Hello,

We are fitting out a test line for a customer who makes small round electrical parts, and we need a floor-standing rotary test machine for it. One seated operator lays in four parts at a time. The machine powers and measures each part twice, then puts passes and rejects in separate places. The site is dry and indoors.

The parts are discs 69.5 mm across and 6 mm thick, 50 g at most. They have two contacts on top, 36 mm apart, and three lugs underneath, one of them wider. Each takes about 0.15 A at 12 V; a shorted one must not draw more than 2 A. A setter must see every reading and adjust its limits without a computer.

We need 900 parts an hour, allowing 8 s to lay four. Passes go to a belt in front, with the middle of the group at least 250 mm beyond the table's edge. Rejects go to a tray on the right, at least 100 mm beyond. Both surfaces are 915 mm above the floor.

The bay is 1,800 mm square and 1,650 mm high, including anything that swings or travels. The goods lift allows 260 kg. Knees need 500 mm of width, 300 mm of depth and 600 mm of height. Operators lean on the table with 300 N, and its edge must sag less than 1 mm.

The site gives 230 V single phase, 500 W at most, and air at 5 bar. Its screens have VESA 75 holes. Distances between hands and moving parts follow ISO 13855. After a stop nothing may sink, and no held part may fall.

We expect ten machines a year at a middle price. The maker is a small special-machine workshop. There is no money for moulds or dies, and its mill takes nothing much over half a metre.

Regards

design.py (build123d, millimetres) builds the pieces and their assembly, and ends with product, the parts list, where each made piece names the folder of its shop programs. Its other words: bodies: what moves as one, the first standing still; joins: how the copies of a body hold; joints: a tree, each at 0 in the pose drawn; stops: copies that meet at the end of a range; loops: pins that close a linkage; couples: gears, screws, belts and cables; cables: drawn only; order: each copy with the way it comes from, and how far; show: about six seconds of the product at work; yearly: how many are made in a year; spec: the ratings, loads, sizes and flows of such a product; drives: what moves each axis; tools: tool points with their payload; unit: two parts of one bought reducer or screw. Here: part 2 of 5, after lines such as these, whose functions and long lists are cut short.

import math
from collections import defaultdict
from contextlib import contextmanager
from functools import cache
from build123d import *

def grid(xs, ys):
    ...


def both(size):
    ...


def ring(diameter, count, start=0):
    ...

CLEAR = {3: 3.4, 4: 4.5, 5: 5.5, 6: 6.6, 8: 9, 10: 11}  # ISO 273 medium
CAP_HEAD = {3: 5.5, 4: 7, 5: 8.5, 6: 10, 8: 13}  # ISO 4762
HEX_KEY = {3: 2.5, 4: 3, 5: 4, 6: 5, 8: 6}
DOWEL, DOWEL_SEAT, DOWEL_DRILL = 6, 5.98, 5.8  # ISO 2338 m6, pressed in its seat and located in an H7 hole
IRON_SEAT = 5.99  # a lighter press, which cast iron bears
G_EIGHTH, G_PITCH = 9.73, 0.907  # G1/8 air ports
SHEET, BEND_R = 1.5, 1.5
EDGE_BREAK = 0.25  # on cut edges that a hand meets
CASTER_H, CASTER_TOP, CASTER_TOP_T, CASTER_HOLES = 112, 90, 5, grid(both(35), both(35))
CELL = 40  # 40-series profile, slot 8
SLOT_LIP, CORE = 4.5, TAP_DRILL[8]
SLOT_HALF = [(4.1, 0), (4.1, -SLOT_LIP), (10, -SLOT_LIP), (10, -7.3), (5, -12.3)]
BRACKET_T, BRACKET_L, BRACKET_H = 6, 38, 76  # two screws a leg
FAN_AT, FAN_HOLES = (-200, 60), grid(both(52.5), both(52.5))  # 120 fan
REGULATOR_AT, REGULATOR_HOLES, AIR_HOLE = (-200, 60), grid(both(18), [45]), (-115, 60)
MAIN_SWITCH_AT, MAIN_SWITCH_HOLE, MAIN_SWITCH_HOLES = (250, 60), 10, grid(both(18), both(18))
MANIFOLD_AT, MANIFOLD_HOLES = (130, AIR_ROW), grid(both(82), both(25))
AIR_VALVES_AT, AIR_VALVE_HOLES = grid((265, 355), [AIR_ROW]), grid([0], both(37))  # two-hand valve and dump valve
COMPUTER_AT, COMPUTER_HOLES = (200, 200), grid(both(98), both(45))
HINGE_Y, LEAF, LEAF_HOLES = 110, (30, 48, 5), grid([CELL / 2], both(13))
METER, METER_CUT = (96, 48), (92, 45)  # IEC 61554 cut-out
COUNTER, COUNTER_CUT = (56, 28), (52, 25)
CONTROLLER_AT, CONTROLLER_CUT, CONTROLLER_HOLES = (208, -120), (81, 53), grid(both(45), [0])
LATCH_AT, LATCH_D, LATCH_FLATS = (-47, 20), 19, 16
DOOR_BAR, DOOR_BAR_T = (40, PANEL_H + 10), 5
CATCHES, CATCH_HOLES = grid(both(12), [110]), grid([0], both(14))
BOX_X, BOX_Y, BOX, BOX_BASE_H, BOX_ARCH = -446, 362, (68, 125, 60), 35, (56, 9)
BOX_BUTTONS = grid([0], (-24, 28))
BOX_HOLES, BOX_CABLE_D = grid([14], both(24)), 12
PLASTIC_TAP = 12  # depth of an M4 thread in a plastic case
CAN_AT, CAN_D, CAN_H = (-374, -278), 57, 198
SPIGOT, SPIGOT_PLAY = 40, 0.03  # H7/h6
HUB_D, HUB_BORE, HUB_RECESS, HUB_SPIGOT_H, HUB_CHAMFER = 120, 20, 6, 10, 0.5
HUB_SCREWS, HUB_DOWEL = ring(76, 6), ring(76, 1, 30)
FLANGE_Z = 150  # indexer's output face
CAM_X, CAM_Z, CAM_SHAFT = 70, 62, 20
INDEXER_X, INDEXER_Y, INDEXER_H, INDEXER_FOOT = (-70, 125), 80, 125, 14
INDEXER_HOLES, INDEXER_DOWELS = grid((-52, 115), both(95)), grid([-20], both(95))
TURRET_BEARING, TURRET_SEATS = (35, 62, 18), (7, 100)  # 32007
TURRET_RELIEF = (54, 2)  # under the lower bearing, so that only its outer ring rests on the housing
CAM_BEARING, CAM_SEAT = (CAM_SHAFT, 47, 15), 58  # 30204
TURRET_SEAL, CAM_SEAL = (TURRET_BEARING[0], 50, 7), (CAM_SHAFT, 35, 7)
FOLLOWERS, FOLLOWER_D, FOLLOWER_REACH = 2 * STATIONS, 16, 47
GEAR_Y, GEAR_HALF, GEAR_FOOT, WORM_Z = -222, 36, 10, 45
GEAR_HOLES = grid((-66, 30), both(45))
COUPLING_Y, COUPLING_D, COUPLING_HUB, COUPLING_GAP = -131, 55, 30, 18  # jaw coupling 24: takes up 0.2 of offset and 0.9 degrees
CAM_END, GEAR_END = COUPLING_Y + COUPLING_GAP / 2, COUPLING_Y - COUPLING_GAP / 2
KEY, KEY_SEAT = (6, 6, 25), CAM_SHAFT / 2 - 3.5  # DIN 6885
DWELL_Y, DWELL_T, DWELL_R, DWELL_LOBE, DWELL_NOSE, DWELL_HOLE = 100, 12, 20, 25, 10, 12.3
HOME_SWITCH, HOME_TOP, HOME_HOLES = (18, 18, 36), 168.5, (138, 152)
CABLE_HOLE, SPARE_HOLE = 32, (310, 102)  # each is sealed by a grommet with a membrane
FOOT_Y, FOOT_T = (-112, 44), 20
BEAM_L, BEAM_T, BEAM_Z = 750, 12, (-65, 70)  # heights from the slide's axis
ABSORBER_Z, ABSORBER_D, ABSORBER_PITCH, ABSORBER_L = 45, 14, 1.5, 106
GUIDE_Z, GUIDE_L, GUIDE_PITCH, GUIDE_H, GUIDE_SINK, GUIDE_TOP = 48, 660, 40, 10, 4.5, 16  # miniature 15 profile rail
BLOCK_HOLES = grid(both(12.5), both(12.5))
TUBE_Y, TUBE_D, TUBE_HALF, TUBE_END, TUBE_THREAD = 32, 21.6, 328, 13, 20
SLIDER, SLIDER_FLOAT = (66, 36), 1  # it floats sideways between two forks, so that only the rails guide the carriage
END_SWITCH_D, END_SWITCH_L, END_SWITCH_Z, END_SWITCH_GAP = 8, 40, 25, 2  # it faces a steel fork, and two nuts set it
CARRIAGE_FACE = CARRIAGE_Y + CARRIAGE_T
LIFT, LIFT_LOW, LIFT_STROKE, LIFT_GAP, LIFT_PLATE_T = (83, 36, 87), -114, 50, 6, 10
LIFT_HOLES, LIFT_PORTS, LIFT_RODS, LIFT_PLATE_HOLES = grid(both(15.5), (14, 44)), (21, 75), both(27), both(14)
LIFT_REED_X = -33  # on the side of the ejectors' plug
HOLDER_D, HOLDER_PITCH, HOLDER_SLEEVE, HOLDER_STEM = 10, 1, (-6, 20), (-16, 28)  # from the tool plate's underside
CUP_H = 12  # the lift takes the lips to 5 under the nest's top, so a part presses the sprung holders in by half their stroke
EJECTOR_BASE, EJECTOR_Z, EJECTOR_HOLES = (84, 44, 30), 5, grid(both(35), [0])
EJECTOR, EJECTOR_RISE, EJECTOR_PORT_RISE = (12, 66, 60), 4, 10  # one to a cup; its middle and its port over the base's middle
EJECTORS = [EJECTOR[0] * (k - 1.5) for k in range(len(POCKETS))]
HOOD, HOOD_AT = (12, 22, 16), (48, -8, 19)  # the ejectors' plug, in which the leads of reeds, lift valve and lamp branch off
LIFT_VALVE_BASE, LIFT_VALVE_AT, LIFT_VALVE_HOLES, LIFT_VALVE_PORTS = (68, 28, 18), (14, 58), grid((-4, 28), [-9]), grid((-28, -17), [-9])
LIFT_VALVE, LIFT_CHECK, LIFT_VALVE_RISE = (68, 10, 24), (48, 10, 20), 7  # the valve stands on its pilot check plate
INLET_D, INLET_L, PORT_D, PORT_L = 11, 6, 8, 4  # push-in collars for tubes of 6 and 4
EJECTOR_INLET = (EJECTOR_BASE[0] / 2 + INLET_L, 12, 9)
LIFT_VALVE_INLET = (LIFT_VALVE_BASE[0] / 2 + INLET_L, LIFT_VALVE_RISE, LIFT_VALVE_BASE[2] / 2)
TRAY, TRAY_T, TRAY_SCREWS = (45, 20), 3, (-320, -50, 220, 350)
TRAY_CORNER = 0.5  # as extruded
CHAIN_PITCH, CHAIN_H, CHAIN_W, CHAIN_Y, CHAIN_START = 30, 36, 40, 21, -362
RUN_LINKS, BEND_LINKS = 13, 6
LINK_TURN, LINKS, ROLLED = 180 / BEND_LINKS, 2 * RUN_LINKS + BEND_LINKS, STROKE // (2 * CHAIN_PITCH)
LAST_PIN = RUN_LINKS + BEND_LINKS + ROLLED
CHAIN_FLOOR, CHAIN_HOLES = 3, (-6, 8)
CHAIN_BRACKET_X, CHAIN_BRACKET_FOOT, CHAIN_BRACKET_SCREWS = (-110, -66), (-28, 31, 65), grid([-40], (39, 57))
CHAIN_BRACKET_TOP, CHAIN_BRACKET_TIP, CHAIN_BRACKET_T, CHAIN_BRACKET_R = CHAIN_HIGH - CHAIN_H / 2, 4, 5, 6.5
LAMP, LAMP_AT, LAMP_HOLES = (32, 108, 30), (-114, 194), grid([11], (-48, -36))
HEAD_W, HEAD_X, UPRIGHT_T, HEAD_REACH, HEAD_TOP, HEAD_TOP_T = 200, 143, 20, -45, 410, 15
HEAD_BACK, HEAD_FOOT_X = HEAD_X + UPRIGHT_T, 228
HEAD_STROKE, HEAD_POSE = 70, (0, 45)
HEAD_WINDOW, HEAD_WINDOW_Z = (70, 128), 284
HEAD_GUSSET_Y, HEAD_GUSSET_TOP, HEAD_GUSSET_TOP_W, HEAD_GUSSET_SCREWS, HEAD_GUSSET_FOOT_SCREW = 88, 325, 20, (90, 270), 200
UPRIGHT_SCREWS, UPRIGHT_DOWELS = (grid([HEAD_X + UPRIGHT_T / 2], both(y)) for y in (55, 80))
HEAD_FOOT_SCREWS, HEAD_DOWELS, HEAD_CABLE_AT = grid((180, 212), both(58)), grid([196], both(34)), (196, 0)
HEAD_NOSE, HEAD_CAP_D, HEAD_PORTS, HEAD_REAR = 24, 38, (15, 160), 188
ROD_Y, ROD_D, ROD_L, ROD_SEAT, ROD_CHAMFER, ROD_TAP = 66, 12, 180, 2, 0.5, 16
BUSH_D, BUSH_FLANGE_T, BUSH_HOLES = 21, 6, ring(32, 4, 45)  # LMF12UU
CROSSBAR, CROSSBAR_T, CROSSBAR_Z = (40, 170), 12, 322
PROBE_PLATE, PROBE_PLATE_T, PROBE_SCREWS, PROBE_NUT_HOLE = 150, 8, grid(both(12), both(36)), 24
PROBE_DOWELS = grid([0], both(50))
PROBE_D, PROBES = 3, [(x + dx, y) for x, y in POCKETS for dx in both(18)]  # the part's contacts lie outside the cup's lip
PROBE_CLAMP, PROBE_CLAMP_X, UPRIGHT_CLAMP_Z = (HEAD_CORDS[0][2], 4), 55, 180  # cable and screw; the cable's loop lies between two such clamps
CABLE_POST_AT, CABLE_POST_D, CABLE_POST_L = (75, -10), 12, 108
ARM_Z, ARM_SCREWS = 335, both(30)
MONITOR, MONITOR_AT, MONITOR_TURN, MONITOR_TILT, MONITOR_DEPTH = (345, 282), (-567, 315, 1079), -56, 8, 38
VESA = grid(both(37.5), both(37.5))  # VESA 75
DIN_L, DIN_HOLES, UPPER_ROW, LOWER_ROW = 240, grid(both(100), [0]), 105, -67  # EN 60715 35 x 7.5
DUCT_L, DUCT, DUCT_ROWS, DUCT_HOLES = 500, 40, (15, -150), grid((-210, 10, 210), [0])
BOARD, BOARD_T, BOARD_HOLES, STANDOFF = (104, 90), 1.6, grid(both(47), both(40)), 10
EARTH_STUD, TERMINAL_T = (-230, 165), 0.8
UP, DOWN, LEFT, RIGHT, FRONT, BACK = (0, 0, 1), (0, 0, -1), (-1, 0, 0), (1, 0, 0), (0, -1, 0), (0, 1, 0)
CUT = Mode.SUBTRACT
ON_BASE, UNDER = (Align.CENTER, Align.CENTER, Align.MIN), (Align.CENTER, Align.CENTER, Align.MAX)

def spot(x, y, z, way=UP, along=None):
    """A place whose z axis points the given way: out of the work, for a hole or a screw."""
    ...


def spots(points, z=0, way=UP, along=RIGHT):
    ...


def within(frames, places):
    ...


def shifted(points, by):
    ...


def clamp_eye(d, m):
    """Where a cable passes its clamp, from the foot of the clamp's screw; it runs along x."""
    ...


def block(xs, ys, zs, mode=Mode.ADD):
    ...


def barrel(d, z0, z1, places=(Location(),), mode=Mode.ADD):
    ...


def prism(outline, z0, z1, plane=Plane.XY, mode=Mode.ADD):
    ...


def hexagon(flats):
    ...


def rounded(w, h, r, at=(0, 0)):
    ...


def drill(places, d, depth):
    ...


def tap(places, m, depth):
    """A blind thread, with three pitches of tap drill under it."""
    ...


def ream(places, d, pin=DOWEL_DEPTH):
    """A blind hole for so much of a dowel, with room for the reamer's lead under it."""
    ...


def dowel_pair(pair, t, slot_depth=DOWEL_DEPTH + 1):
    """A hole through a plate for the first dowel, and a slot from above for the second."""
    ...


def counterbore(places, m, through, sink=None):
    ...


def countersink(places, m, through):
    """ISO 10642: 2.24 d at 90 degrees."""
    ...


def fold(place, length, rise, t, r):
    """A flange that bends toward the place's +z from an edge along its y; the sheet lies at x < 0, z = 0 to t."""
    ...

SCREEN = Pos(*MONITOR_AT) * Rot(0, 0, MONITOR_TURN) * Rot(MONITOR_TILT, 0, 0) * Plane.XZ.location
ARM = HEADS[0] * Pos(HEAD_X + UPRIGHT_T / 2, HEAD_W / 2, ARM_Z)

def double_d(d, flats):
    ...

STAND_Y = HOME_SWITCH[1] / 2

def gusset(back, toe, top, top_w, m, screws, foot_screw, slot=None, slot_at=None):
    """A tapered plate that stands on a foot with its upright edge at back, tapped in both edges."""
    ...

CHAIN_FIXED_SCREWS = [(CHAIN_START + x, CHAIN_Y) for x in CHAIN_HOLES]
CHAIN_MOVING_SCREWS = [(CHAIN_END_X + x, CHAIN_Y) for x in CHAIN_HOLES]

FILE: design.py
@cache
def tray_section():
    width, height = TRAY
    with BuildSketch() as section:
        Polygon((0, 0), (width, 0), (width, height), (width - TRAY_T, height), (width - TRAY_T, TRAY_T), (0, TRAY_T), align=None)
        fillet(section.vertices(), TRAY_CORNER)
    return section.sketch


@cache
def make_chain_tray():
    with BuildPart() as tray:
        prism(tray_section(), *both(BEAM_L / 2), Plane.YZ)
        chamfer(tray.edges().filter_by(Plane.YZ), EDGE_BREAK)
        countersink(spots(grid(TRAY_SCREWS, [BEAM_T / 2]), TRAY_T), 3, TRAY_T)
        drill(spots(CHAIN_FIXED_SCREWS, TRAY_T), CLEAR[4], TRAY_T)
    return tray.part


LAMP_SCREWS = shifted(LAMP_HOLES, LAMP_AT)


@cache
def make_chain_bracket():
    (left, right), (toe, low, high) = CHAIN_BRACKET_X, CHAIN_BRACKET_FOOT
    t, r = CHAIN_BRACKET_T, CHAIN_BRACKET_R
    start, face = CHAIN_BRACKET_TOP - r - t, CARRIAGE_FACE + t
    with BuildPart() as bracket:
        with BuildSketch() as leg:
            Polygon((left, low), (toe, low), (toe, high), (right, high), (right, start), (left, start), align=None)
            fillet([v for v in leg.vertices() if v.Y < start], 3)
        extrude(amount=t)
        fold(spot((left + right) / 2, start, 0, UP, BACK), right - left, face - CHAIN_BRACKET_TIP, t, r)
        drill(spots(CHAIN_BRACKET_SCREWS + LAMP_SCREWS, t), CLEAR[4], t)
        drill([spot(x, CHAIN_BRACKET_TOP, face - y, BACK) for x, y in CHAIN_MOVING_SCREWS], CLEAR[4], t)
    return bracket.part


# ================================================================ made pieces: probe heads
HEAD_FOOT_UNDER = {8: UPRIGHT_SCREWS, 6: grid([HEAD_GUSSET_FOOT_SCREW], both(HEAD_GUSSET_Y))}
UPRIGHT_TOP = HEAD_TOP - HEAD_TOP_T
RODS = grid([0], both(ROD_Y))
BUSH_SCREWS = [point for rod in RODS for point in shifted(BUSH_HOLES, rod)]
PROBE_EYE = clamp_eye(*PROBE_CLAMP)
PROBE_CLAMP_SEAT = spot(PROBE_CLAMP_X, -PROBE_EYE[1], PROBE_PLATE_T, UP, RIGHT)
UPRIGHT_CLAMP_SEAT, UPRIGHT_CLAMP_TAP = spot(PROBE_EYE[1], UPRIGHT_CLAMP_Z, UPRIGHT_T, UP, BACK), 11


@cache
def make_head_foot():
    with BuildPart() as foot:
        block((HEAD_X, HEAD_FOOT_X), both(HEAD_W / 2), (0, FOOT_T))
        counterbore(spots(HEAD_FOOT_SCREWS, FOOT_T), 8, FOOT_T)
        dowel_pair(HEAD_DOWELS, FOOT_T, slot_depth=FOOT_T)
        dowel_pair(UPRIGHT_DOWELS, FOOT_T)
        drill(spots([HEAD_CABLE_AT], FOOT_T), CABLE_HOLE + 6, FOOT_T)  # clears the table's grommet
        for m, points in HEAD_FOOT_UNDER.items():
            counterbore(spots(points, 0, DOWN), m, FOOT_T)
    return foot.part


@cache
def make_head_upright():
    with BuildPart() as plate:
        block(both(HEAD_W / 2), (FOOT_T, UPRIGHT_TOP), (0, UPRIGHT_T))
        with BuildSketch():
            with Locations((0, HEAD_WINDOW_Z)):
                SlotOverall(HEAD_WINDOW[1], HEAD_WINDOW[0], rotation=90)
        extrude(amount=UPRIGHT_T, mode=CUT)
        counterbore(spots(grid(both(HEAD_GUSSET_Y), HEAD_GUSSET_SCREWS), 0, DOWN), 6, UPRIGHT_T)
        for z, way in ((FOOT_T, FRONT), (UPRIGHT_TOP, BACK)):
            tap([spot(y, z, UPRIGHT_T / 2, way) for _, y in UPRIGHT_SCREWS], 8, 22)
            ream([spot(y, z, UPRIGHT_T / 2, way) for _, y in UPRIGHT_DOWELS], DOWEL_SEAT)
        tap([spot(HEAD_W / 2, ARM_Z + dz, UPRIGHT_T / 2, RIGHT) for dz in ARM_SCREWS], 6, 14)
        tap([UPRIGHT_CLAMP_SEAT], 4, UPRIGHT_CLAMP_TAP)
    return plate.part


@cache
def make_head_gusset():
    return gusset(HEAD_BACK, HEAD_FOOT_X, HEAD_GUSSET_TOP, HEAD_GUSSET_TOP_W, 6, HEAD_GUSSET_SCREWS, HEAD_GUSSET_FOOT_SCREW)


@cache
def make_head_top():
    with BuildPart() as plate:
        with BuildSketch() as outline:
            with Locations((HEAD_REACH, 0)):
                Rectangle(HEAD_BACK - HEAD_REACH, HEAD_W, align=(Align.MIN, Align.CENTER))
            fillet(outline.vertices().group_by(Axis.X)[0], 15)
        extrude(amount=HEAD_TOP_T)
        drill([spot(0, 0, HEAD_TOP_T)], HEAD_NOSE + 0.5, HEAD_TOP_T)
        drill(spots(RODS, HEAD_TOP_T), BUSH_D, HEAD_TOP_T)
        drill(spots(BUSH_SCREWS, HEAD_TOP_T), 4, HEAD_TOP_T)
        drill(spots([CABLE_POST_AT], HEAD_TOP_T), CLEAR[6], HEAD_TOP_T)
        counterbore(spots(UPRIGHT_SCREWS, HEAD_TOP_T), 8, HEAD_TOP_T)
        dowel_pair(UPRIGHT_DOWELS, HEAD_TOP_T, slot_depth=HEAD_TOP_T)
    return plate.part


def tapped_rod(d, length):
    with BuildPart() as rod:
        barrel(d, 0, length)
        chamfer(rod.edges().filter_by(GeomType.CIRCLE), ROD_CHAMFER)
        tap([spot(0, 0, 0, DOWN)], 6, ROD_TAP)
    return rod.part


@cache
def make_guide_rod():
    return tapped_rod(ROD_D, ROD_L)


@cache
def make_cable_post():
    return tapped_rod(CABLE_POST_D, CABLE_POST_L)


@cache
def make_crossbar():
    with BuildPart() as bar:
        with BuildSketch():
            RectangleRounded(*CROSSBAR, 5)
        extrude(amount=CROSSBAR_T)
        drill([spot(0, 0, CROSSBAR_T)], CLEAR[10], CROSSBAR_T)
        counterbore(spots(RODS, 0, DOWN), 6, CROSSBAR_T)
        drill(spots(RODS, CROSSBAR_T), ROD_D + 0.1, ROD_SEAT)
        drill(spots(PROBE_SCREWS, CROSSBAR_T), 4, CROSSBAR_T)
        drill(spots(PROBE_DOWELS, CROSSBAR_T), DOWEL_SEAT, CROSSBAR_T)
    return bar.part


@cache
def make_probe_plate():
    with BuildPart() as plate:
        with BuildSketch():
            RectangleRounded(PROBE_PLATE, PROBE_PLATE, 10)
        extrude(amount=PROBE_PLATE_T)
        drill([spot(0, 0, PROBE_PLATE_T)], PROBE_NUT_HOLE, PROBE_PLATE_T)
        drill([*spots(PROBE_SCREWS, PROBE_PLATE_T), PROBE_CLAMP_SEAT], CLEAR[4], PROBE_PLATE_T)
        drill(spots(PROBE_DOWELS, PROBE_PLATE_T), DOWEL, PROBE_PLATE_T)
        drill(spots(PROBES, PROBE_PLATE_T), PROBE_D, PROBE_PLATE_T)
    return plate.part


# ================================================================ bought pieces: fasteners
def shank(m, length):
    barrel(m, -length, 0)


@cache
def make_cap_screw(m, length):
    with BuildPart() as screw:
        barrel(CAP_HEAD[m], 0, m)
        chamfer(screw.edges().sort_by(Axis.Z)[-1], m / 10)
        shank(m, length)
        prism(hexagon(HEX_KEY[m]), 0.45 * m, m, mode=CUT)
    return screw.part


@cache
def make_button_screw(m, length):
    head = {4: 7.6, 6: 10.5, 8: 14}[m]
    with BuildPart() as screw:
        barrel(head, 0, 0.55 * m)
        fillet(screw.edges().sort_by(Axis.Z)[-1], 0.46 * m)
        shank(m, length)
        prism(hexagon(0.62 * m), 0.2 * m, m, mode=CUT)
    return screw.part


@cache
def make_countersunk_screw(m, length):
    with BuildPart() as screw:
        Cone(m / 2, 1.12 * m, 0.62 * m, align=UNDER)
        shank(m, length)
        prism(hexagon(0.62 * m), -0.4 * m, 0, mode=CUT)
    return screw.part


@cache
def make_set_screw(m, length):
    with BuildPart() as screw:
        shank(m, length)
        chamfer(screw.edges().filter_by(GeomType.CIRCLE), 0.5)
        prism(hexagon(m / 2), -0.6 * m, 0, mode=CUT)
    return screw.part


@cache
def make_nut(m, flats, height):
    with BuildPart() as nut:
        prism(hexagon(flats), 0, height)
        barrel(m, 0, height, mode=CUT)
    return nut.part


@cache
def make_lock_nut(m, flats, metal, height):
    with BuildPart() as nut:
        prism(hexagon(flats), 0, metal)
        barrel(flats - 0.5, metal, height)
        barrel(m, 0, height, mode=CUT)
    return nut.part


@cache
def make_washer(bore, outside, t):
    with BuildPart() as washer:
        barrel(outside, 0, t)
        barrel(bore, 0, t, mode=CUT)
    return washer.part


@cache
def make_weld_stud():
    with BuildPart() as stud:
        barrel(5.5, 0, 1)
        barrel(4, 1, 10)
    return stud.part


@cache
def make_hammer_nut(m):
    with BuildPart() as nut:
        with BuildSketch(Plane.YZ):
            Polygon((-9.5, 0), (-9.5, -2.5), (-7, -5), (7, -5), (9.5, -2.5), (9.5, 0), align=None)
        extrude(amount=3.9, both=True)
        for length, z0, z1, mode in ((19, -5, 0, Mode.INTERSECT), (7.8, 0, 2.2, Mode.ADD)):
            with BuildSketch(mode=Mode.PRIVATE) as outline:
                Rectangle(7.8, length)
                fillet([v for v in outline.vertices() if v.X * v.Y > 0], 3.5)  # two round corners let it turn one way
            prism(outline.sketch, z0, z1, mode=mode)
        for side in both(1):  # the legs of a leaf spring press on the slot's floor, so that the nut stays in an upright slot
            block(both(2), (side * 4, side * 4.4), (SLOT_HALF[-1][1] + SLOT_LIP, -5))
        barrel(m, -5, 2.2, mode=CUT)
    return nut.part


@cache
def make_dowel(length):
    with BuildPart() as pin:
        barrel(DOWEL, 0, length)
        chamfer(pin.edges().filter_by(GeomType.CIRCLE), 0.6)
    return pin.part


@cache
def make_standoff():
    with BuildPart() as standoff:
        prism(hexagon(5.5), 0, STANDOFF)
        shank(3, 6)
        drill([Pos(0, 0, STANDOFF)], 3, 7)
    return standoff.part


# ================================================================ bought pieces: cabinet
BRACKET_SEATS = [spot(CELL / 2, BRACKET_T, 0, BACK, RIGHT), spot(BRACKET_T, CELL / 2, 0, RIGHT, BACK)]
BRACKET_LEVELS = [Pos(0, 0, z) for z in both(CELL / 2)]


@cache
def make_corner_bracket():
    with BuildPart() as bracket:
        with BuildSketch():
            Polygon((0, 0), (BRACKET_L, 0), (BRACKET_L, BRACKET_T), (BRACKET_T, BRACKET_L), (0, BRACKET_L), align=None)
        extrude(amount=BRACKET_H / 2, both=True)
        for side in both(1):
            block((BRACKET_T, CELL), (BRACKET_T, CELL), (side * 2, side * (BRACKET_H / 2 - 4)), CUT)
        drill(within(BRACKET_LEVELS, BRACKET_SEATS), CLEAR[6], BRACKET_T)
    return bracket.part


CASTER_WHEEL = spot(0, 52, -70, RIGHT)


@cache
def make_caster_body():
    with BuildPart() as body:
        barrel(82, -94, -14)
        block(both(22), (0, 66), (-84, -26))
        fillet(body.edges().filter_by(Axis.X).group_by(Axis.Y)[-1], 12)
        barrel(66, -14, -CASTER_TOP_T)
        prism(rounded(CASTER_TOP, CASTER_TOP, 8), -CASTER_TOP_T, 0)
        drill(spots(CASTER_HOLES), CLEAR[8], CASTER_TOP_T)
        barrel(66, -17, 17, [CASTER_WHEEL], CUT)
        barrel(10, -17, 17, [CASTER_WHEEL])
        block(both(24), (-45, 16), (-66, -40), CUT)  # window for the thumb wheel
        barrel(16, -94, -30, mode=CUT)
    return body.part


@cache
def make_caster_foot():
    with BuildPart() as foot:
        with Locations((0, -14, -CASTER_H)):
            Cylinder(32, 16, align=ON_BASE)
        barrel(16, -100, -30)
        with Locations((0, -14, -62)):
            Cylinder(23, 18, align=ON_BASE)
    return foot.part


@cache
def make_caster_wheel():
    with BuildPart() as wheel:
        barrel(63, -16, 16, [CASTER_WHEEL])
        fillet(wheel.edges().filter_by(GeomType.CIRCLE), 3)
        barrel(10, -16, 16, [CASTER_WHEEL], CUT)
    return wheel.part


def hinge_leaf(side, own, other):
    """The pin lies along y in the leaves' top face; own and other are the spans of the knuckles."""
    width, length, t = LEAF
    pin = [spot(0, 0, t, BACK)]
    with BuildPart() as leaf:
        prism(rounded(width, length, 2, (side * width / 2, 0)), 0, t)
        for span in other:
            barrel(2 * t + 0.4, span[0] - 0.1, span[1] + 0.1, pin, CUT)
        for span in own:
            barrel(2 * t, *span, pin)
        barrel(4 if side < 0 else 4.1, *both(length / 2), pin, Mode.ADD if side < 0 else CUT)
        countersink(spots([(side * x, y) for x, y in LEAF_HOLES], t), 5, t)
    return leaf.part


OUTER_KNUCKLES, INNER_KNUCKLE = [(-24, -12.1), (12.1, 24)], [(-12, 12)]


@cache
def make_hinge_post_leaf():
    return hinge_leaf(-1, OUTER_KNUCKLES, INNER_KNUCKLE)


@cache
def make_hinge_door_leaf():
    return hinge_leaf(1, INNER_KNUCKLE, OUTER_KNUCKLES)


LATCH_GRIP = CELL + DOOR_BAR_T + 1


@cache
def make_latch_body():
    with BuildPart() as body:
        with BuildSketch():
            with Locations((0, -20)):
                SlotOverall(79, 28, rotation=90)
        extrude(amount=4)
        fillet(body.edges().group_by(Axis.Z)[-1], 2)
        prism(double_d(LATCH_D, LATCH_FLATS), 0.2 - LATCH_GRIP, 0)
        barrel(10.1, -LATCH_GRIP, 4, mode=CUT)
    return body.part


@cache
def make_latch_handle():
    with BuildPart() as handle:
        prism(rounded(15, 58, 5, (0, -21)), 4.1, 10)
        drill([Pos(0, -36, 10)], 11, 0.5)  # lock barrel and keyway
        block(both(1), (-39.5, -32.5), (5, 10), CUT)
        barrel(10, -LATCH_GRIP, 4.1)
        block(both(3.5), both(3.5), (-LATCH_GRIP - 2.8, -LATCH_GRIP))
        drill([spot(0, 0, -LATCH_GRIP - 2.8, DOWN)], 4, 12)
    return handle.part


@cache
def make_latch_tongue():
    with BuildPart() as tongue:
        prism(rounded(52, 18, 4, (16, 0)), -LATCH_GRIP - 3, -LATCH_GRIP)
        block(both(3.52), both(3.52), (-LATCH_GRIP - 3, -LATCH_GRIP), CUT)
    return tongue.part


@cache
def make_door_catch():
    with BuildPart() as catch:
        prism(rounded(14, 45, 2), 0, CELL - SHEET)
        drill(spots(CATCH_HOLES, 0, DOWN), 4, PLASTIC_TAP)
    return catch.part


def barbs(half_width, length, panel=SHEET):
    """Two wedges that spring out 0.6 behind a panel."""
    catch, root = -panel - 0.05, -panel - 8.5
    for turn in (0, 180):
        with BuildSketch(Plane.XZ.rotated((0, 0, turn)), mode=Mode.PRIVATE) as wedge:
            Polygon((half_width - 1, catch), (half_width - 1, root), (half_width - 0.2, root), (half_width + 0.6, catch), align=None)
        extrude(wedge.sketch, amount=length / 2, both=True)


def meter_case(bezel, cut_out, depth):
    with BuildPart() as case:
        prism(rounded(*bezel, 2), 0, 6 * bezel[1] / METER[1])
        chamfer(case.edges().group_by(Axis.Z)[-1], 1)
        with BuildSketch(case.faces().sort_by(Axis.Z)[-1]):
            Rectangle(bezel[0] - 12, bezel[1] - 12)
        extrude(amount=-1, mode=CUT)
        block(both(cut_out[0] / 2 - 0.2), both(cut_out[1] / 2 - 0.2), (-depth, 0))
        block(both(cut_out[0] / 2 - 10), (-10, 2), (-depth - 8, -depth))  # terminals
        barbs(cut_out[0] / 2, 12)
    return case.part


METER_DEPTH, COUNTER_DEPTH, BUTTON_DEPTH, BUTTON_THREAD, CONTROLLER_DEPTH = 70, 30, 40, 12, 90


@cache
def make_panel_meter():
    with BuildPart() as meter:
        add(meter_case(METER, METER_CUT, METER_DEPTH))
        barrel(4, 4, 6, [Pos(0, -12, 0)])  # set key
    return meter.part


@cache
def make_counter():
    return meter_case(COUNTER, COUNTER_CUT, COUNTER_DEPTH)


@cache
def make_potentiometer():
    with BuildPart() as pot:
        barrel(16.5, -8.5, 0)
        block(both(7), (-17.5, 0), (-3, -1))
        barrel(7, 0, 7)
        barrel(6, 7, 15)
    return pot.part


@cache
def make_knob():
    with BuildPart() as knob:
        barrel(15, 0, 16)
        fillet(knob.edges().sort_by(Axis.Z)[-1], 2)
        barrel(0.9, 4, 16, spots(ring(15, 12)), CUT)
        barrel(12.5, 0, 3, mode=CUT)
        barrel(7.5, 3, 5, mode=CUT)
        barrel(6, 5, 12.5, mode=CUT)
    return knob.part


@cache
def make_button_body():
    with BuildPart() as body:
        prism(rounded(35, 35, 2), 0, 3)
        shank(22, BUTTON_THREAD)
        barrel(19, -BUTTON_DEPTH, -BUTTON_THREAD)
    return body.part


@cache
def make_button_cap():
    with BuildPart() as cap:
        prism(rounded(22, 22, 2), 3, 7)
        fillet(cap.edges().group_by(Axis.Z)[-1], 1)
    return cap.part


@cache
def make_speed_controller():
    with BuildPart() as case:
        prism(rounded(100, 60, 2), 0, 4)
        block(both(40), both(26), (-CONTROLLER_DEPTH, 0))
        with Locations((-26, -8, 4)):
            Box(14, 20, 5, align=ON_BASE)  # run switch
        barrel(5, 4, 6, [Pos(-26, 16, 0)])
        drill(spots(CONTROLLER_HOLES, 4), CLEAR[4], 4)
    return case.part


@cache
def make_speed_knob():
    with BuildPart() as knob:
        barrel(26, 4, 7, [Pos(14, 0, 0)])
        barrel(18, 7, 20, [Pos(14, 0, 0)])
        fillet(knob.edges().sort_by(Axis.Z)[-1], 2)
    return knob.part


def box_seam(mode):
    """All that lies under the seam between base and lid, which arches at both ends."""
    span, rise = BOX_ARCH
    with BuildSketch(mode=Mode.PRIVATE) as under:
        with BuildLine():
            Polyline((span / 2, BOX_BASE_H), (BOX[0], BOX_BASE_H), (BOX[0], -1), (-BOX[0], -1), (-BOX[0], BOX_BASE_H), (-span / 2, BOX_BASE_H))
            ThreePointArc((-span / 2, BOX_BASE_H), (0, BOX_BASE_H + rise), (span / 2, BOX_BASE_H))
        make_face()
    prism(under.sketch, *both(BOX[1]), Plane.XZ, mode)


@cache
def make_box_base():
    with BuildPart() as base:
        prism(rounded(*BOX[:2], 6), 0, BOX[2])
        prism(rounded(BOX[0] - 5, BOX[1] - 5, 4), 3, BOX[2], mode=CUT)
        box_seam(Mode.INTERSECT)
        barrel(10, 0, PLASTIC_TAP + 2, spots(BOX_HOLES))
        drill(spots(BOX_HOLES, 0, DOWN), 4, PLASTIC_TAP)
        barrel(BOX_CABLE_D, 0, 3, spots(BOX_BUTTONS[:1]), CUT)
    return base.part


def box_lid(guard):
    with BuildPart() as lid:
        prism(rounded(*BOX[:2], 6), BOX_BASE_H, BOX[2])
        fillet(lid.edges().group_by(Axis.Z)[-1], 3)
        prism(rounded(BOX[0] - 5, BOX[1] - 5, 4), BOX_BASE_H, BOX[2] - 3, mode=CUT)
        box_seam(CUT)
        drill(spots(grid(both(25), both(53)), BOX[2]), 7, 1.5)  # lid screws
        barrel(30, BOX[2], BOX[2] + 6, spots(BOX_BUTTONS))
        barrel(23, BOX[2], BOX[2] + 13, spots(BOX_BUTTONS[guard:]))
        barrel(28, 20, BOX[2] - 3, spots(BOX_BUTTONS))  # contact blocks
        if guard:
            stop = spots(BOX_BUTTONS[:1])
            barrel(54, BOX[2], BOX[2] + 26, stop)
            barrel(47, BOX[2] + 6, BOX[2] + 26, stop, CUT)
            block(both(30), (BOX_BUTTONS[0][1] - 12, BOX_BUTTONS[0][1] + 12), (BOX[2] + 8, BOX[2] + 26), CUT)
    return lid.part


@cache
def make_stop_box_lid():
    return box_lid(True)


@cache
def make_start_box_lid():
    return box_lid(False)


@cache
def make_stop_mushroom():
    with BuildPart() as head:
        barrel(40, BOX[2] + 18, BOX[2] + 30, spots(BOX_BUTTONS[:1]))
        fillet(head.edges().sort_by(Axis.Z)[-1], 6)
        barrel(20, BOX[2] + 6, BOX[2] + 18, spots(BOX_BUTTONS[:1]))
    return head.part


@cache
def make_aerosol_can():
    with BuildPart() as can:
        barrel(CAN_D, 0, CAN_H)
        fillet(can.edges().filter_by(GeomType.CIRCLE), 3)
        barrel(CAN_D, CAN_H - 56, CAN_H - 54, mode=CUT)
        barrel(CAN_D - 3, CAN_H - 56, CAN_H - 54)
    return can.part


# ================================================================ bought pieces: indexer and gear motor
CAM_AXIS = spot(CAM_X, 0, CAM_Z, BACK, RIGHT)
CAM_ENDS = [CAM_AXIS, spot(CAM_X, 0, CAM_Z, FRONT, RIGHT)]
TURRET_TOP = TURRET_SEATS[1] + TURRET_BEARING[2]
KEY_OFF = (COUPLING_GAP + COUPLING_HUB) / 2  # each key and set screw from the coupling's middle


def keyway(x, y, z):
    block((x - KEY[0] / 2, x + KEY[0] / 2), (y - KEY[2] / 2, y + KEY[2] / 2), (z + KEY_SEAT, z + CAM_SHAFT), CUT)


@cache
def make_indexer_housing():
    left, right = INDEXER_X
    middle = ((left + right) / 2, 0)
    with BuildPart() as housing:
        prism(rounded(right - left, 2 * INDEXER_Y, 12, middle), 0, INDEXER_H)
        prism(rounded(right - left, 2 * INDEXER_Y + 56, 8, middle), 0, INDEXER_FOOT)
        prism(rounded(right - left - 20, 2 * CAM_SEAT, 10, middle), TURRET_SEATS[0] + TURRET_BEARING[2], TURRET_SEATS[1], mode=CUT)  # oil bath
        barrel(TURRET_BEARING[1], TURRET_SEATS[0], INDEXER_H, mode=CUT)
        drill([spot(0, 0, TURRET_SEATS[0])], *TURRET_RELIEF)
        barrel(CAM_BEARING[1], *both(INDEXER_Y), [CAM_AXIS], CUT)
        drill(spots(INDEXER_HOLES, INDEXER_FOOT), CLEAR[8], INDEXER_FOOT)
        drill(spots(INDEXER_DOWELS, INDEXER_FOOT), IRON_SEAT, INDEXER_FOOT)
        barrel(18, 0, 6, [spot(left, 0, 45, LEFT), spot(90, 0, INDEXER_H)])  # sight glass and filler plug
    return housing.part


def bearing_cover(outside, spigot, spigot_length, shaft, seal):
    with BuildPart() as cover:
        barrel(outside, 0, 8)
        barrel(spigot, -spigot_length, 0)
        barrel(7, 8, 9.5, spots(ring(outside - 12, 6)))  # screw heads
        barrel(shaft + 2, -spigot_length, 8, mode=CUT)
        barrel(spigot - 10, -spigot_length, -1, mode=CUT)
        barrel(seal, 1, 8, mode=CUT)
    return cover.part


@cache
def make_turret_cover():
    return bearing_cover(104, TURRET_BEARING[1], INDEXER_H - TURRET_TOP, *TURRET_SEAL[:2])


@cache
def make_cam_cover():
    return bearing_cover(72, CAM_BEARING[1], INDEXER_Y - CAM_SEAT - CAM_BEARING[2], *CAM_SEAL[:2])


@cache
def make_bearing_ring(bore, outside, width):  # taper roller bearings and lip seals
    with BuildPart() as bearing:
        barrel(outside, 0, width)
        barrel(bore + 0.04, 0, width, mode=CUT)
    return bearing.part

@cache
def make_indexer_turret():
    with BuildPart() as turret:
        barrel(TURRET_BEARING[0], TURRET_SEATS[0] + 1, FLANGE_Z)
        barrel(44, TURRET_SEATS[0] + TURRET_BEARING[2] + 0.03, TURRET_SEATS[1] - 0.03)
        barrel(70, CAM_Z - 12, CAM_Z + 12)
        barrel(FOLLOWER_D, 30, FOLLOWER_REACH, [Rot(0, 0, (k + 0.5) * 360 / FOLLOWERS) * spot(0, 0, CAM_Z, RIGHT) for k in range(FOLLOWERS)])
        barrel(100, FLANGE_Z - 15, FLANGE_Z)
        barrel(SPIGOT - SPIGOT_PLAY, FLANGE_Z, FLANGE_Z + HUB_RECESS - 1)
        drill(spots(HUB_SCREWS, FLANGE_Z), 8, 15)
        drill(spots(HUB_DOWEL, FLANGE_Z), DOWEL_SEAT, 10)
    return turret.part


@cache
def make_indexer_cam():
    with BuildPart() as cam:
        barrel(72, -35, 35, [CAM_AXIS])
        with Locations(CAM_AXIS):
            Torus(CAM_X, FOLLOWER_REACH + 1.8, mode=CUT)
        barrel(26, *both(CAM_SEAT - 0.03), [CAM_AXIS])
        barrel(CAM_SHAFT, CAM_END, DWELL_Y + DWELL_T + 3, [CAM_AXIS])
        keyway(CAM_X, COUPLING_Y + KEY_OFF, CAM_Z)
    return cam.part


@cache
def make_parallel_key():
    with BuildPart() as key:
        with BuildSketch():
            SlotOverall(KEY[2], KEY[0], rotation=90)
        extrude(amount=KEY[1])
    return key.part


WORM_AXIS, GEAR_AXIS = spot(0, 0, WORM_Z, RIGHT, BACK), spot(0, 0, 0, BACK, RIGHT)
MOTOR_BOX = (-190, 62, WORM_Z)


@cache
def make_gear_motor_case():
    with BuildPart() as case:
        prism(rounded(120, 148, 8, (-20, 14)), *both(GEAR_HALF), Plane.XZ)
        prism(rounded(120, 108, 5, (-20, 0)), -CAM_Z, GEAR_FOOT - CAM_Z)
        barrel(76, *both(GEAR_HALF + 2), [GEAR_AXIS])
        barrel(64, 40, 58, [WORM_AXIS])  # end cover of the worm
        fillet(case.edges().filter_by(GeomType.CIRCLE).sort_by(Axis.X)[-1], 8)
        prism(rounded(104, 104, 12, (0, WORM_Z)), -94, -80, Plane.YZ)
        barrel(96, -240, -94, [WORM_AXIS])
        for x, y in ring(96, 16):  # cooling ribs
            barrel(5, -235, -100, [WORM_AXIS * Pos(x, y, 0)])
        barrel(102, -295, -240, [WORM_AXIS])  # brake and fan cowl
        block((-220, -160), (40, MOTOR_BOX[1]), (WORM_Z - 25, WORM_Z + 25))  # terminal box
        barrel(35.1, 4 - GEAR_HALF, GEAR_HALF + 2, [GEAR_AXIS], CUT)
        barrel(62.2, -14.1, 14.1, [GEAR_AXIS], CUT)
        drill(spots(GEAR_HOLES, GEAR_FOOT - CAM_Z), CLEAR[8], GEAR_FOOT)
    return case.part


@cache
def make_gear_motor_output():
    with BuildPart() as shaft:
        barrel(35, 5 - GEAR_HALF, GEAR_HALF + 2, [GEAR_AXIS])
        barrel(62, -14, 14, [GEAR_AXIS])  # worm wheel
        barrel(CAM_SHAFT, 0, GEAR_END - GEAR_Y, [GEAR_AXIS])
        keyway(0, COUPLING_Y - KEY_OFF - GEAR_Y, 0)
    return shaft.part


JAWS, JAW_BORE, HUB_SET_SCREW = 3, 28, spot(0, KEY_OFF, COUPLING_D / 2)
JAW_ANGLE, SET_SCREW_DEPTH = 90 / JAWS, COUPLING_D / 2 - KEY_SEAT - KEY[1]


def sectors(count, start):
    """Jaws of a hub or lobes of the spider."""
    with BuildSketch(mode=Mode.PRIVATE) as sketch:
        with PolarLocations(0, count, start):
            Polygon((0, 0), *[(COUPLING_D, side * COUPLING_D * math.tan(math.radians(JAW_ANGLE / 2))) for side in both(1)], align=None)
        Circle(COUPLING_D / 2, mode=Mode.INTERSECT)
        Circle(JAW_BORE / 2, mode=CUT)
    return sketch.sketch


@cache
def make_coupling_hub():
    face, back = COUPLING_GAP / 2, COUPLING_GAP / 2 + COUPLING_HUB
    with BuildPart() as hub:
        barrel(COUPLING_D, face, back, [GEAR_AXIS])
        prism(sectors(JAWS, 90 + JAW_ANGLE), -face, face - 2, Plane.XZ)
        barrel(CAM_SHAFT + 0.02, face, back, [GEAR_AXIS], CUT)
        block(both(KEY[0] / 2), (face, back), (0, KEY_SEAT + KEY[1] + 0.3), CUT)
        drill([HUB_SET_SCREW], 5, SET_SCREW_DEPTH)
    return hub.part


@cache
def make_coupling_spider():
    half = COUPLING_GAP / 2 - 2
    with BuildPart() as spider:
        prism(sectors(2 * JAWS, 90), -half, half, Plane.XZ)
        barrel(JAW_BORE, -half, half, [GEAR_AXIS])
        barrel(CAM_SHAFT, -half, half, [GEAR_AXIS], CUT)
    return spider.part


@cache
def make_motor_capacitor():
    with BuildPart() as can:
        barrel(28, -135, -80, [spot(0, -66, 20, RIGHT)])
        fillet(can.edges().filter_by(GeomType.CIRCLE), 2)
    return can.part


@cache
def make_dwell_switch():
    with BuildPart() as switch:
        barrel(12, -38, 18)
    return switch.part


@cache
def make_home_switch():
    with BuildPart() as switch:
        prism(rounded(*HOME_SWITCH[:2], 2), HOME_TOP - HOME_SWITCH[2], HOME_TOP)
        drill([spot(0, -STAND_Y, z, FRONT) for z in HOME_HOLES], CLEAR[3], HOME_SWITCH[1])
    return switch.part


# ================================================================ bought pieces: slides
@cache
def make_guide_rail():
    with BuildPart() as rail:
        block(both(GUIDE_L / 2), both(7.5), (0, GUIDE_H))
        for side in both(1):
            block(both(GUIDE_L / 2), (side * 6.3, side * 7.5), (5.5, 8), CUT)
        holes = spots(grid([GUIDE_PITCH * k for k in range(-8, 9)], [0]), GUIDE_H)
        drill(holes, 3.5, GUIDE_H)
        drill(holes, 6, GUIDE_SINK)
    return rail.part


@cache
def make_ball_block():
    with BuildPart() as carriage:
        block(both(21.7), both(16), (4, GUIDE_TOP))
        block(both(29.4), both(15.5), (4, GUIDE_TOP - 0.5))
        block(both(30), both(7.54), (4, GUIDE_H + 0.04), CUT)
        for side in both(1):
            block(both(29.4), (side * 6.34, side * 7.6), (5.54, 7.96))
        drill(spots(BLOCK_HOLES, GUIDE_TOP), 3, 4)
    return carriage.part


TUBE_AXIS = spot(0, 0, 0, RIGHT, BACK)
TUBE_PORTS = [spot(side * (TUBE_HALF + TUBE_END), 0, 0, (side, 0, 0), BACK) for side in both(1)]


@cache
def make_cylinder_tube():
    with BuildPart() as tube:
        barrel(TUBE_D, *both(TUBE_HALF), [TUBE_AXIS])
        barrel(TUBE_THREAD, *both(TUBE_HALF + TUBE_END), [TUBE_AXIS])
        barrel(28, -TUBE_END - 20, -TUBE_END, TUBE_PORTS)
        barrel(20, *both(TUBE_HALF - 20), [TUBE_AXIS], CUT)
        drill(TUBE_PORTS, G_EIGHTH, 8)
        drill(TUBE_PORTS, 4, TUBE_END + 20)
    return tube.part


@cache
def make_cylinder_slider():  # with the piston that its magnets hold
    with BuildPart() as slider:
        prism(rounded(SLIDER[1], SLIDER[1], 2), *both(SLIDER[0] / 2), Plane.YZ)
        barrel(TUBE_D + 0.1, *both(SLIDER[0] / 2), [TUBE_AXIS], CUT)
        barrel(19.9, *both(SLIDER[0] / 2), [TUBE_AXIS])
    return slider.part


@cache
def make_shock_absorber():
    with BuildPart() as absorber:
        barrel(11, 0, 10)
        barrel(ABSORBER_D, 10, ABSORBER_L - 10)
        barrel(11.5, ABSORBER_L - 10, ABSORBER_L)
        chamfer(absorber.edges().sort_by(Axis.Z)[-1], 1)
    return absorber.part


@cache
def make_end_switch():
    with BuildPart() as switch:
        barrel(END_SWITCH_D, 0, END_SWITCH_L)
    return switch.part


VALVE_OUT = (22, 0, 11)


@cache
def make_flow_valve():
    with BuildPart() as valve:
        shank(G_EIGHTH, 6.5)
        prism(hexagon(13), 0, 4)
        barrel(13, 4, 18)
        barrel(7, 18, 26)
        barrel(11, 0, VALVE_OUT[0], [spot(0, 0, VALVE_OUT[2], RIGHT)])
        barrel(3, -6.5, VALVE_OUT[2], mode=CUT)
        drill([spot(*VALVE_OUT, RIGHT)], 6, 12)
        drill([spot(*VALVE_OUT, RIGHT)], 3, VALVE_OUT[0] + 1)
    return valve.part


FITTING_H = 14


@cache
def make_push_in_fitting():
    with BuildPart() as fitting:
        shank(5, 3.5)
        prism(hexagon(8), 0, 5)
        barrel(8, 5, FITTING_H)
        barrel(2, -3.5, FITTING_H, mode=CUT)
        drill([Pos(0, 0, FITTING_H)], 4, 10)
    return fitting.part


LIFT_BORE = (17, 79)
LIFT_PORT_PLACES = [spot(0, LIFT[1] / 2, z, BACK) for z in LIFT_PORTS]


@cache
def make_lift_body():
    with BuildPart() as body:
        prism(rounded(*LIFT[:2], 3), 0, LIFT[2])
        barrel(12.08, 0, LIFT[2], spots(grid(LIFT_RODS, [0])), CUT)
        barrel(20, *LIFT_BORE, mode=CUT)
        barrel(10.08, 0, LIFT_BORE[0], mode=CUT)
        drill([spot(x, LIFT[1] / 2, z, BACK) for x, z in LIFT_HOLES], CLEAR[5], LIFT[1])
        drill(LIFT_PORT_PLACES, 5, 5)
        drill(LIFT_PORT_PLACES, 2, 10)
        for z in LIFT_PORTS:  # reed switches
            block((LIFT_REED_X - 3, LIFT_REED_X + 3), (LIFT[1] / 2, LIFT[1] / 2 + 4), (z - 10, z + 10))
    return body.part


@cache
def make_lift_plate():
    with BuildPart() as plate:
        prism(rounded(81, 30, 3), -LIFT_GAP - LIFT_PLATE_T, -LIFT_GAP)
        barrel(12, -LIFT_GAP, LIFT[2] - 3, spots(grid(LIFT_RODS, [0])))
        barrel(10, -LIFT_GAP, LIFT_BORE[1])
        barrel(19.92, LIFT_BORE[0] + LIFT_STROKE, LIFT_BORE[1])
        drill(spots(grid(LIFT_PLATE_HOLES, [0]), -LIFT_GAP - LIFT_PLATE_T, DOWN), 5, LIFT_PLATE_T)
    return plate.part


HOLDER_PORTS = [spot(0, 0, HOLDER_STEM[0], DOWN, RIGHT), spot(0, 0, HOLDER_STEM[1], UP, RIGHT)]


@cache
def make_cup_holder():  # a hollow stem that slides against a spring in a threaded sleeve
    with BuildPart() as holder:
        barrel(HOLDER_D, *HOLDER_SLEEVE)
        barrel(7, *HOLDER_STEM)
        barrel(2.5, *HOLDER_STEM, mode=CUT)
        drill(HOLDER_PORTS, 5, 6)
    return holder.part


@cache
def make_cup_fitting():
    with BuildPart() as fitting:
        barrel(5, 0, 4.5)
        prism(hexagon(8), -3, 0)
        barrel(4.5, -8, -3)
        barrel(2.2, -8, 4.5, mode=CUT)
    return fitting.part


@cache
def make_vacuum_cup():
    with BuildPart() as cup:
        with BuildSketch(Plane.XZ):
            Polygon((2.25, -3), (2.25, -9.8), (9, -CUP_H), (10, -CUP_H), (10, 0.6 - CUP_H), (4.9, -7), (4.9, -3), align=None)
        revolve(axis=Axis.Z)
    return cup.part


@cache
def make_ejector_block():
    width, height, depth = EJECTOR_BASE
    with BuildPart() as ejectors:
        prism(rounded(width, height, 2), 0, depth)
        with Locations(*grid(EJECTORS, [EJECTOR_RISE])):
            Box(*EJECTOR, align=ON_BASE)
        barrel(PORT_D, 0, PORT_L, spots(grid(EJECTORS, [EJECTOR_PORT_RISE]), EJECTOR[2]))
        barrel(INLET_D, -INLET_L, 0, [spot(*EJECTOR_INLET, RIGHT)])
        with Locations(HOOD_AT):
            Box(*HOOD)
        drill(spots(EJECTOR_HOLES, depth), CLEAR[4], depth)
    return ejectors.part


@cache
def make_lift_valve():
    length, height, depth = LIFT_VALVE_BASE
    with BuildPart() as valve:
        prism(rounded(length, height, 2), 0, depth)
        with Locations(((LIFT_CHECK[0] - length) / 2, LIFT_VALVE_RISE, depth)):
            Box(*LIFT_CHECK, align=ON_BASE)
        with Locations((0, LIFT_VALVE_RISE, depth + LIFT_CHECK[2])):
            Box(*LIFT_VALVE, align=ON_BASE)
        barrel(PORT_D, 0, PORT_L, spots(LIFT_VALVE_PORTS, depth))
        barrel(INLET_D, -INLET_L, 0, [spot(*LIFT_VALVE_INLET, RIGHT)])
        barrel(8, 0, 16, [spot(-length / 2, y, depth / 2, LEFT) for y in both(LIFT_VALVE_RISE)])  # exhaust throttles
        drill(spots(LIFT_VALVE_HOLES, depth), CLEAR[4], depth)
    return valve.part


@cache
def make_reject_lamp():
    with BuildPart() as lamp:
        prism(rounded(*LAMP[:2], 2), -LAMP[2], 0)
        barrel(12, 0, 6, [spot(0, LAMP[1] / 2, -LAMP[2] / 2, BACK)])
        drill(spots(LAMP_HOLES), 4, PLASTIC_TAP)
    return lamp.part


@cache
def chain_link(end=0):
    """A link from its pins at x = 0 to its eyes at one pitch; end -1 and 1 are the open end links with a floor to screw down."""
    half, side = CHAIN_H / 2, CHAIN_W / 2
    with BuildPart() as link:
        for at, inner, outer in ((0, side - 6, side - 3.2), (CHAIN_PITCH, side - 3, side)):
            with BuildSketch(mode=Mode.PRIVATE) as cheek:
                with Locations((at, 0)):
                    Circle(half)
                with Locations(((at + CHAIN_PITCH / 2) / 2 + math.copysign(1.5, 1 - at), 0)):
                    Rectangle(CHAIN_PITCH / 2 + 3, CHAIN_H)
                with Locations((CHAIN_PITCH - at, 0)):
                    Circle(half + 0.3, mode=CUT)
                if at:
                    with Locations((at, 0)):
                        Circle(4.1, mode=CUT)
            for span in ((inner, outer), (-outer, -inner)):
                prism(cheek.sketch, *span, Plane.XZ)
        for way in (FRONT, BACK):
            barrel(8, side - 3.2, side - 0.2, [spot(0, 0, 0, way)])
        for level in both(1):
            if level == end or not end:
                block((12, 18), both(side), (level * (half - 2.8), level * half))
            if not end:
                block((6, 24), both(side - 6.2), (level * (half - 2), level * half))
        if end:
            pin = 0 if end < 0 else CHAIN_PITCH
            block((pin + end * 13, pin - end * 15), both(side - 6), (end * (half - CHAIN_FLOOR), end * half))
            drill([spot(pin - end * x, 0, end * half, (0, 0, end)) for x in CHAIN_HOLES], CLEAR[4], CHAIN_FLOOR)
    return link.part


def chain_run(ends):
    with BuildPart() as run:
        add([Pos(k * CHAIN_PITCH, 0, 0) * chain_link(end) for k, end in enumerate(ends)], clean=False)
    return run.part


@cache
def make_chain_link():
    return chain_link()


@cache
def make_chain_fixed_run():
    return chain_run([-1] + [0] * (RUN_LINKS - 1))


@cache
def make_chain_moving_run():
    return chain_run([0] * (LINKS - LAST_PIN - 1) + [1])


# ================================================================ bought pieces: probe heads and monitor
HEAD_BORE = (55, 145)
HEAD_PORT_PLACES = [spot(HEAD_CAP_D / 2, 0, z, RIGHT, FRONT) for z in HEAD_PORTS]
RAM_THREAD = (CROSSBAR_Z - 7 - HEAD_TOP, CROSSBAR_Z + CROSSBAR_T + 7 - HEAD_TOP)


@cache
def make_head_cylinder_body():
    with BuildPart() as body:
        barrel(34, 0, 171)
        barrel(HEAD_CAP_D, 0, 30)
        barrel(HEAD_CAP_D, 149, 171)
        barrel(HEAD_NOSE, -24, HEAD_REAR)
        prism(hexagon(32), 171, 179)
        barrel(32, *HEAD_BORE, mode=CUT)
        barrel(12.08, -24, HEAD_REAR, mode=CUT)
        drill(HEAD_PORT_PLACES, G_EIGHTH, 8)
        for z in (60, 130):  # reed switches on straps
            barrel(35.5, z - 3, z + 3)
            barrel(32, z - 3, z + 3, mode=CUT)
            block(both(4), (17, 23), (z - 10, z + 10))
    return body.part


@cache
def make_head_cylinder_rod():
    with BuildPart() as rod:
        barrel(12, RAM_THREAD[1], HEAD_REAR + HEAD_STROKE + 78)
        barrel(10, *RAM_THREAD)
        barrel(31.9, HEAD_BORE[0] + HEAD_STROKE, HEAD_BORE[1])
    return rod.part


@cache
def make_stroke_sleeve():
    low = HEAD_REAR + HEAD_STROKE
    with BuildPart() as sleeve:
        barrel(27, low, low + 62)
        chamfer(sleeve.edges().sort_by(Axis.Z)[-1], 3)
        prism(hexagon(17), low + 62, low + 70)
        barrel(12, low, low + 70, mode=CUT)
    return sleeve.part


@cache
def make_ball_bush():
    with BuildPart() as bush:
        barrel(42, 0, BUSH_FLANGE_T)
        barrel(BUSH_D - 0.01, BUSH_FLANGE_T - 30, 0)
        barrel(ROD_D + 0.04, -30, BUSH_FLANGE_T, mode=CUT)
        drill(spots(BUSH_HOLES, BUSH_FLANGE_T), CLEAR[4], BUSH_FLANGE_T)
    return bush.part


PROBE_TAIL = 12


@cache
def make_test_probe():
    with BuildPart() as probe:
        barrel(PROBE_D, -34, PROBE_TAIL)
        barrel(3.6, -PROBE_PLATE_T - 1.5, -PROBE_PLATE_T)  # the collar bears the spring's force
        barrel(PROBE_D + 0.06, -PROBE_PLATE_T, 3 - PROBE_PLATE_T)  # press ring
        barrel(1.8, -51, -34)
        barrel(2.8, -54, -51)
    return probe.part


@cache
def make_monitor():
    width, height = MONITOR
    with BuildPart() as case:
        prism(rounded(width, height, 4), -18, 0)
        prism(rounded(width - 70, height - 70, 25), -MONITOR_DEPTH, -18)
        chamfer(case.edges().group_by(Axis.Z)[0], 12)
        block(both(152), (-109, 119), (-1.5, 0), CUT)  # screen
        barrel(7, 0, 2, [spot(width / 2, -15 * k, -10, RIGHT) for k in range(5)])  # menu keys
        drill(spots(VESA, -MONITOR_DEPTH, DOWN), 4, 10)
    return case.part


@cache
def make_monitor_arm():
    back = ARM.inverse() * SCREEN * Pos(0, 0, -MONITOR_DEPTH)
    root, wrist = Vector(0, 26, 0), (back * Pos(0, -8, -32)).position
    reach = Vector(wrist.X, wrist.Y, 0) - root
    with BuildPart() as arm:
        block(both(UPRIGHT_T / 2), (0, 6), both(40))
        block(both(8), (6, root.Y), both(14))
        barrel(28, -18, 18, [Pos(root)])
        prism(rounded(20, 26, 4), 0, reach.length, Plane(root, x_dir=reach.cross(Vector(UP)), z_dir=reach))
        barrel(28, -18, wrist.Z + 14, [Pos(wrist.X, wrist.Y, 0)])
        barrel(22, -32, -3, [back * Pos(0, -8, 0)])
        prism(rounded(92, 92, 8), -3, 0, Plane(back))
        drill(within([back], spots(VESA)), CLEAR[4], 3)
        drill([spot(0, 6, z, BACK) for z in ARM_SCREWS], CLEAR[6], 6)
    return arm.part


# ================================================================ bought pieces: controls and air
@cache
def make_din_rail():
    with BuildPart() as rail:
        block(both(DIN_L / 2), both(13.5), (0, 7.5))
        block(both(DIN_L / 2), both(17.5), (6.5, 7.5))
        block(both(DIN_L / 2), both(12.5), (1, 7.5), CUT)
        drill(spots(DIN_HOLES, 1), CLEAR[4], 1)
    return rail.part


@cache
def make_cable_duct():
    with BuildPart() as duct:
        block(both(DUCT_L / 2), both(DUCT / 2), (0, DUCT))
        block(both(DUCT_L / 2), both(DUCT / 2 - 2), (2, DUCT), CUT)
        with Locations(*[(20 * k, 0, 8) for k in range(-12, 13)]):
            Box(10, DUCT, DUCT, align=ON_BASE, mode=CUT)
        drill(spots(DUCT_HOLES, 2), CLEAR[4], 2)
    return duct.part


@cache
def make_din_device(width, height, depth, ways, rows=1):
    """A case that snaps on the rail, with rows of screw terminals on each shoulder."""
    shoulder = depth - 22
    levels = [side * (3 * height / 8 + 10 * row - 5 * (rows - 1)) for side in both(1) for row in range(rows)]
    with BuildPart() as case:
        block(both(width / 2), both(height / 2), (2, shoulder))
        block(both(width / 2), both(height / 4), (shoulder, depth))
        block(both(width / 2), both(17.6), (2, 7.5), CUT)
        for side in both(1):
            block(both(width / 4), (side * 16.9, side * 17.6), (4.5, 6.45))
        drill(spots(grid([(k + 0.5) * width / ways - width / 2 for k in range(ways)], levels), shoulder), 4.5, 4)
    return case.part


@cache
def make_ring_terminal():
    with BuildPart() as terminal:
        barrel(8, 0, TERMINAL_T)
        block((0, 8), both(2), (0, TERMINAL_T))
        barrel(5, 7, 18, [spot(0, 0, 2.5, RIGHT)])
        barrel(4.3, 0, 1, mode=CUT)
    return terminal.part


VALVE_X, VALVE_TOP, VALVE_PORTS = [20 * k for k in range(-3, 4, 2)], 58, (-20, 2)
MANIFOLD_HALF, AIR_PORT_Z, CHECK_BLOCK_H, OUTLET_H = 74, 16, 18, 12
AIR_VALVE, AIR_OUTLETS, AIR_COIL_H = (44, 56, 40), grid(both(11), [-16]), 36
AIR_PORT_X = AIR_VALVE[0] / 2 + 6


@cache
def make_valve_manifold():
    with BuildPart() as manifold:
        block(both(MANIFOLD_HALF + 16), both(32), (0, 6))
        block(both(MANIFOLD_HALF), both(32), (6, 26))
        for x in VALVE_X:
            block((x - 11, x + 11), (-32, 62), (26, VALVE_TOP))
        drill(spots(MANIFOLD_HOLES, 6), CLEAR[4], 6)
    return manifold.part


@cache
def make_check_block():
    with BuildPart() as check:
        block(both(11), (-32, 14), (0, CHECK_BLOCK_H))
        barrel(11, CHECK_BLOCK_H, CHECK_BLOCK_H + OUTLET_H, spots(grid([0], VALVE_PORTS)))
    return check.part


@cache
def make_air_valve(*coils):
    width, length, height = AIR_VALVE
    with BuildPart() as valve:
        prism(rounded(width, 90, 4), 0, 4)
        prism(rounded(width, length, 4), 4, height)
        barrel(14, *both(AIR_PORT_X), [spot(0, 0, AIR_PORT_Z, RIGHT)])
        barrel(11, height, height + OUTLET_H, spots(AIR_OUTLETS))
        barrel(12, 0, length / 2 + 26, [spot(12, 0, 24, FRONT)])  # silencer
        for x in coils:
            block((x - 9, x + 9), (-4, length / 2), (height, height + AIR_COIL_H))
        drill(spots(AIR_VALVE_HOLES, 4), CLEAR[4], 4)
    return valve.part


SWITCH_DEPTH, SWITCH_PLATE_T = 45, 5
SWITCH_FRONT = SHEET + SWITCH_PLATE_T


@cache
def make_main_switch():
    with BuildPart() as switch:
        prism(rounded(46, 46, 3), -SWITCH_DEPTH, 0)
        barrel(6, 0, SWITCH_FRONT + 10)
        drill(spots(MAIN_SWITCH_HOLES), 4, PLASTIC_TAP)
    return switch.part


@cache
def make_switch_plate():
    with BuildPart() as plate:
        prism(rounded(48, 48, 3), SHEET, SWITCH_FRONT)
        drill(spots(MAIN_SWITCH_HOLES, SWITCH_FRONT), CLEAR[4], SWITCH_PLATE_T)
        drill([Pos(0, 0, SWITCH_FRONT)], MAIN_SWITCH_HOLE, SWITCH_PLATE_T)
    return plate.part


@cache
def make_switch_knob():
    with BuildPart() as knob:
        barrel(36, SWITCH_FRONT, SWITCH_FRONT + 6)
        prism(rounded(11, 34, 3), SWITCH_FRONT + 6, SWITCH_FRONT + 22)
        barrel(6, SWITCH_FRONT, SWITCH_FRONT + 11, mode=CUT)
    return knob.part


@cache
def make_filter_regulator():
    stem = [spot(0, 0, 28, BACK)]
    with BuildPart() as unit:
        block(both(25), (0, 52), (0, 3))
        block(both(24), (-20, 20), (3, 52))
        barrel(38, -105, -20, stem)  # bowl
        barrel(28, 20, 62, stem)  # knob
        barrel(40, 52, 70)  # gauge
        barrel(14, *both(40), [spot(0, 0, 28, RIGHT)])
        drill(spots(REGULATOR_HOLES, 3), CLEAR[4], 3)
    return unit.part


@cache
def make_computer():
    with BuildPart() as computer:
        block(both(105), both(62), (0, 2))
        prism(rounded(180, 124, 4), 2, 50)
        with Locations(*[(12 * k, 0, 44) for k in range(-6, 7)]):
            Box(6, 124, 6, align=ON_BASE, mode=CUT)
        drill(spots(COMPUTER_HOLES, 2), CLEAR[4], 2)
    return computer.part


@cache
def make_fan():
    with BuildPart() as fan:
        prism(rounded(120, 120, 6), 0, 25)
        barrel(116, 0, 25, mode=CUT)
        barrel(42, 0, 24)
        with PolarLocations(0, 2, 45, 180):
            Box(118, 6, 3, align=ON_BASE)
        with Locations(*[Rot(0, 0, 360 * k / 7) * Pos(37, 0, 14) * Rot(30, 0, 0) for k in range(7)]):
            Box(36, 26, 1.5)
        drill(spots(FAN_HOLES, 25), CLEAR[4], 25)
    return fan.part


@cache
def make_cable_gland():
    with BuildPart() as gland:
        shank(16, 8)
        prism(hexagon(19), 0, 5)
        barrel(19, 5, 22)
        fillet(gland.edges().sort_by(Axis.Z)[-1], 4)
        barrel(8, -8, 22, mode=CUT)
    return gland.part


@cache
def make_grommet(hole, panel):
    with BuildPart() as grommet:
        barrel(hole + 4, 0, 2)
        fillet(grommet.edges().sort_by(Axis.Z)[-1], 1)
        barrel(hole - 0.3, -panel - 9.5, 0)
        barbs(hole / 2, 3, panel)
        barrel(hole - 4, -panel - 9.5, 2, mode=CUT)
    return grommet.part


@cache
def make_sealed_grommet(hole, panel, *cords):
    """A grommet with a membrane, pierced for each cord (x, y, diameter)."""
    with BuildPart() as grommet:
        add(make_grommet(hole, panel))
        barrel(hole - 3, 0.5, 2)
        for x, y, d in cords:
            drill([Pos(x, y, 2)], d + 0.2, 2)
    return grommet.part
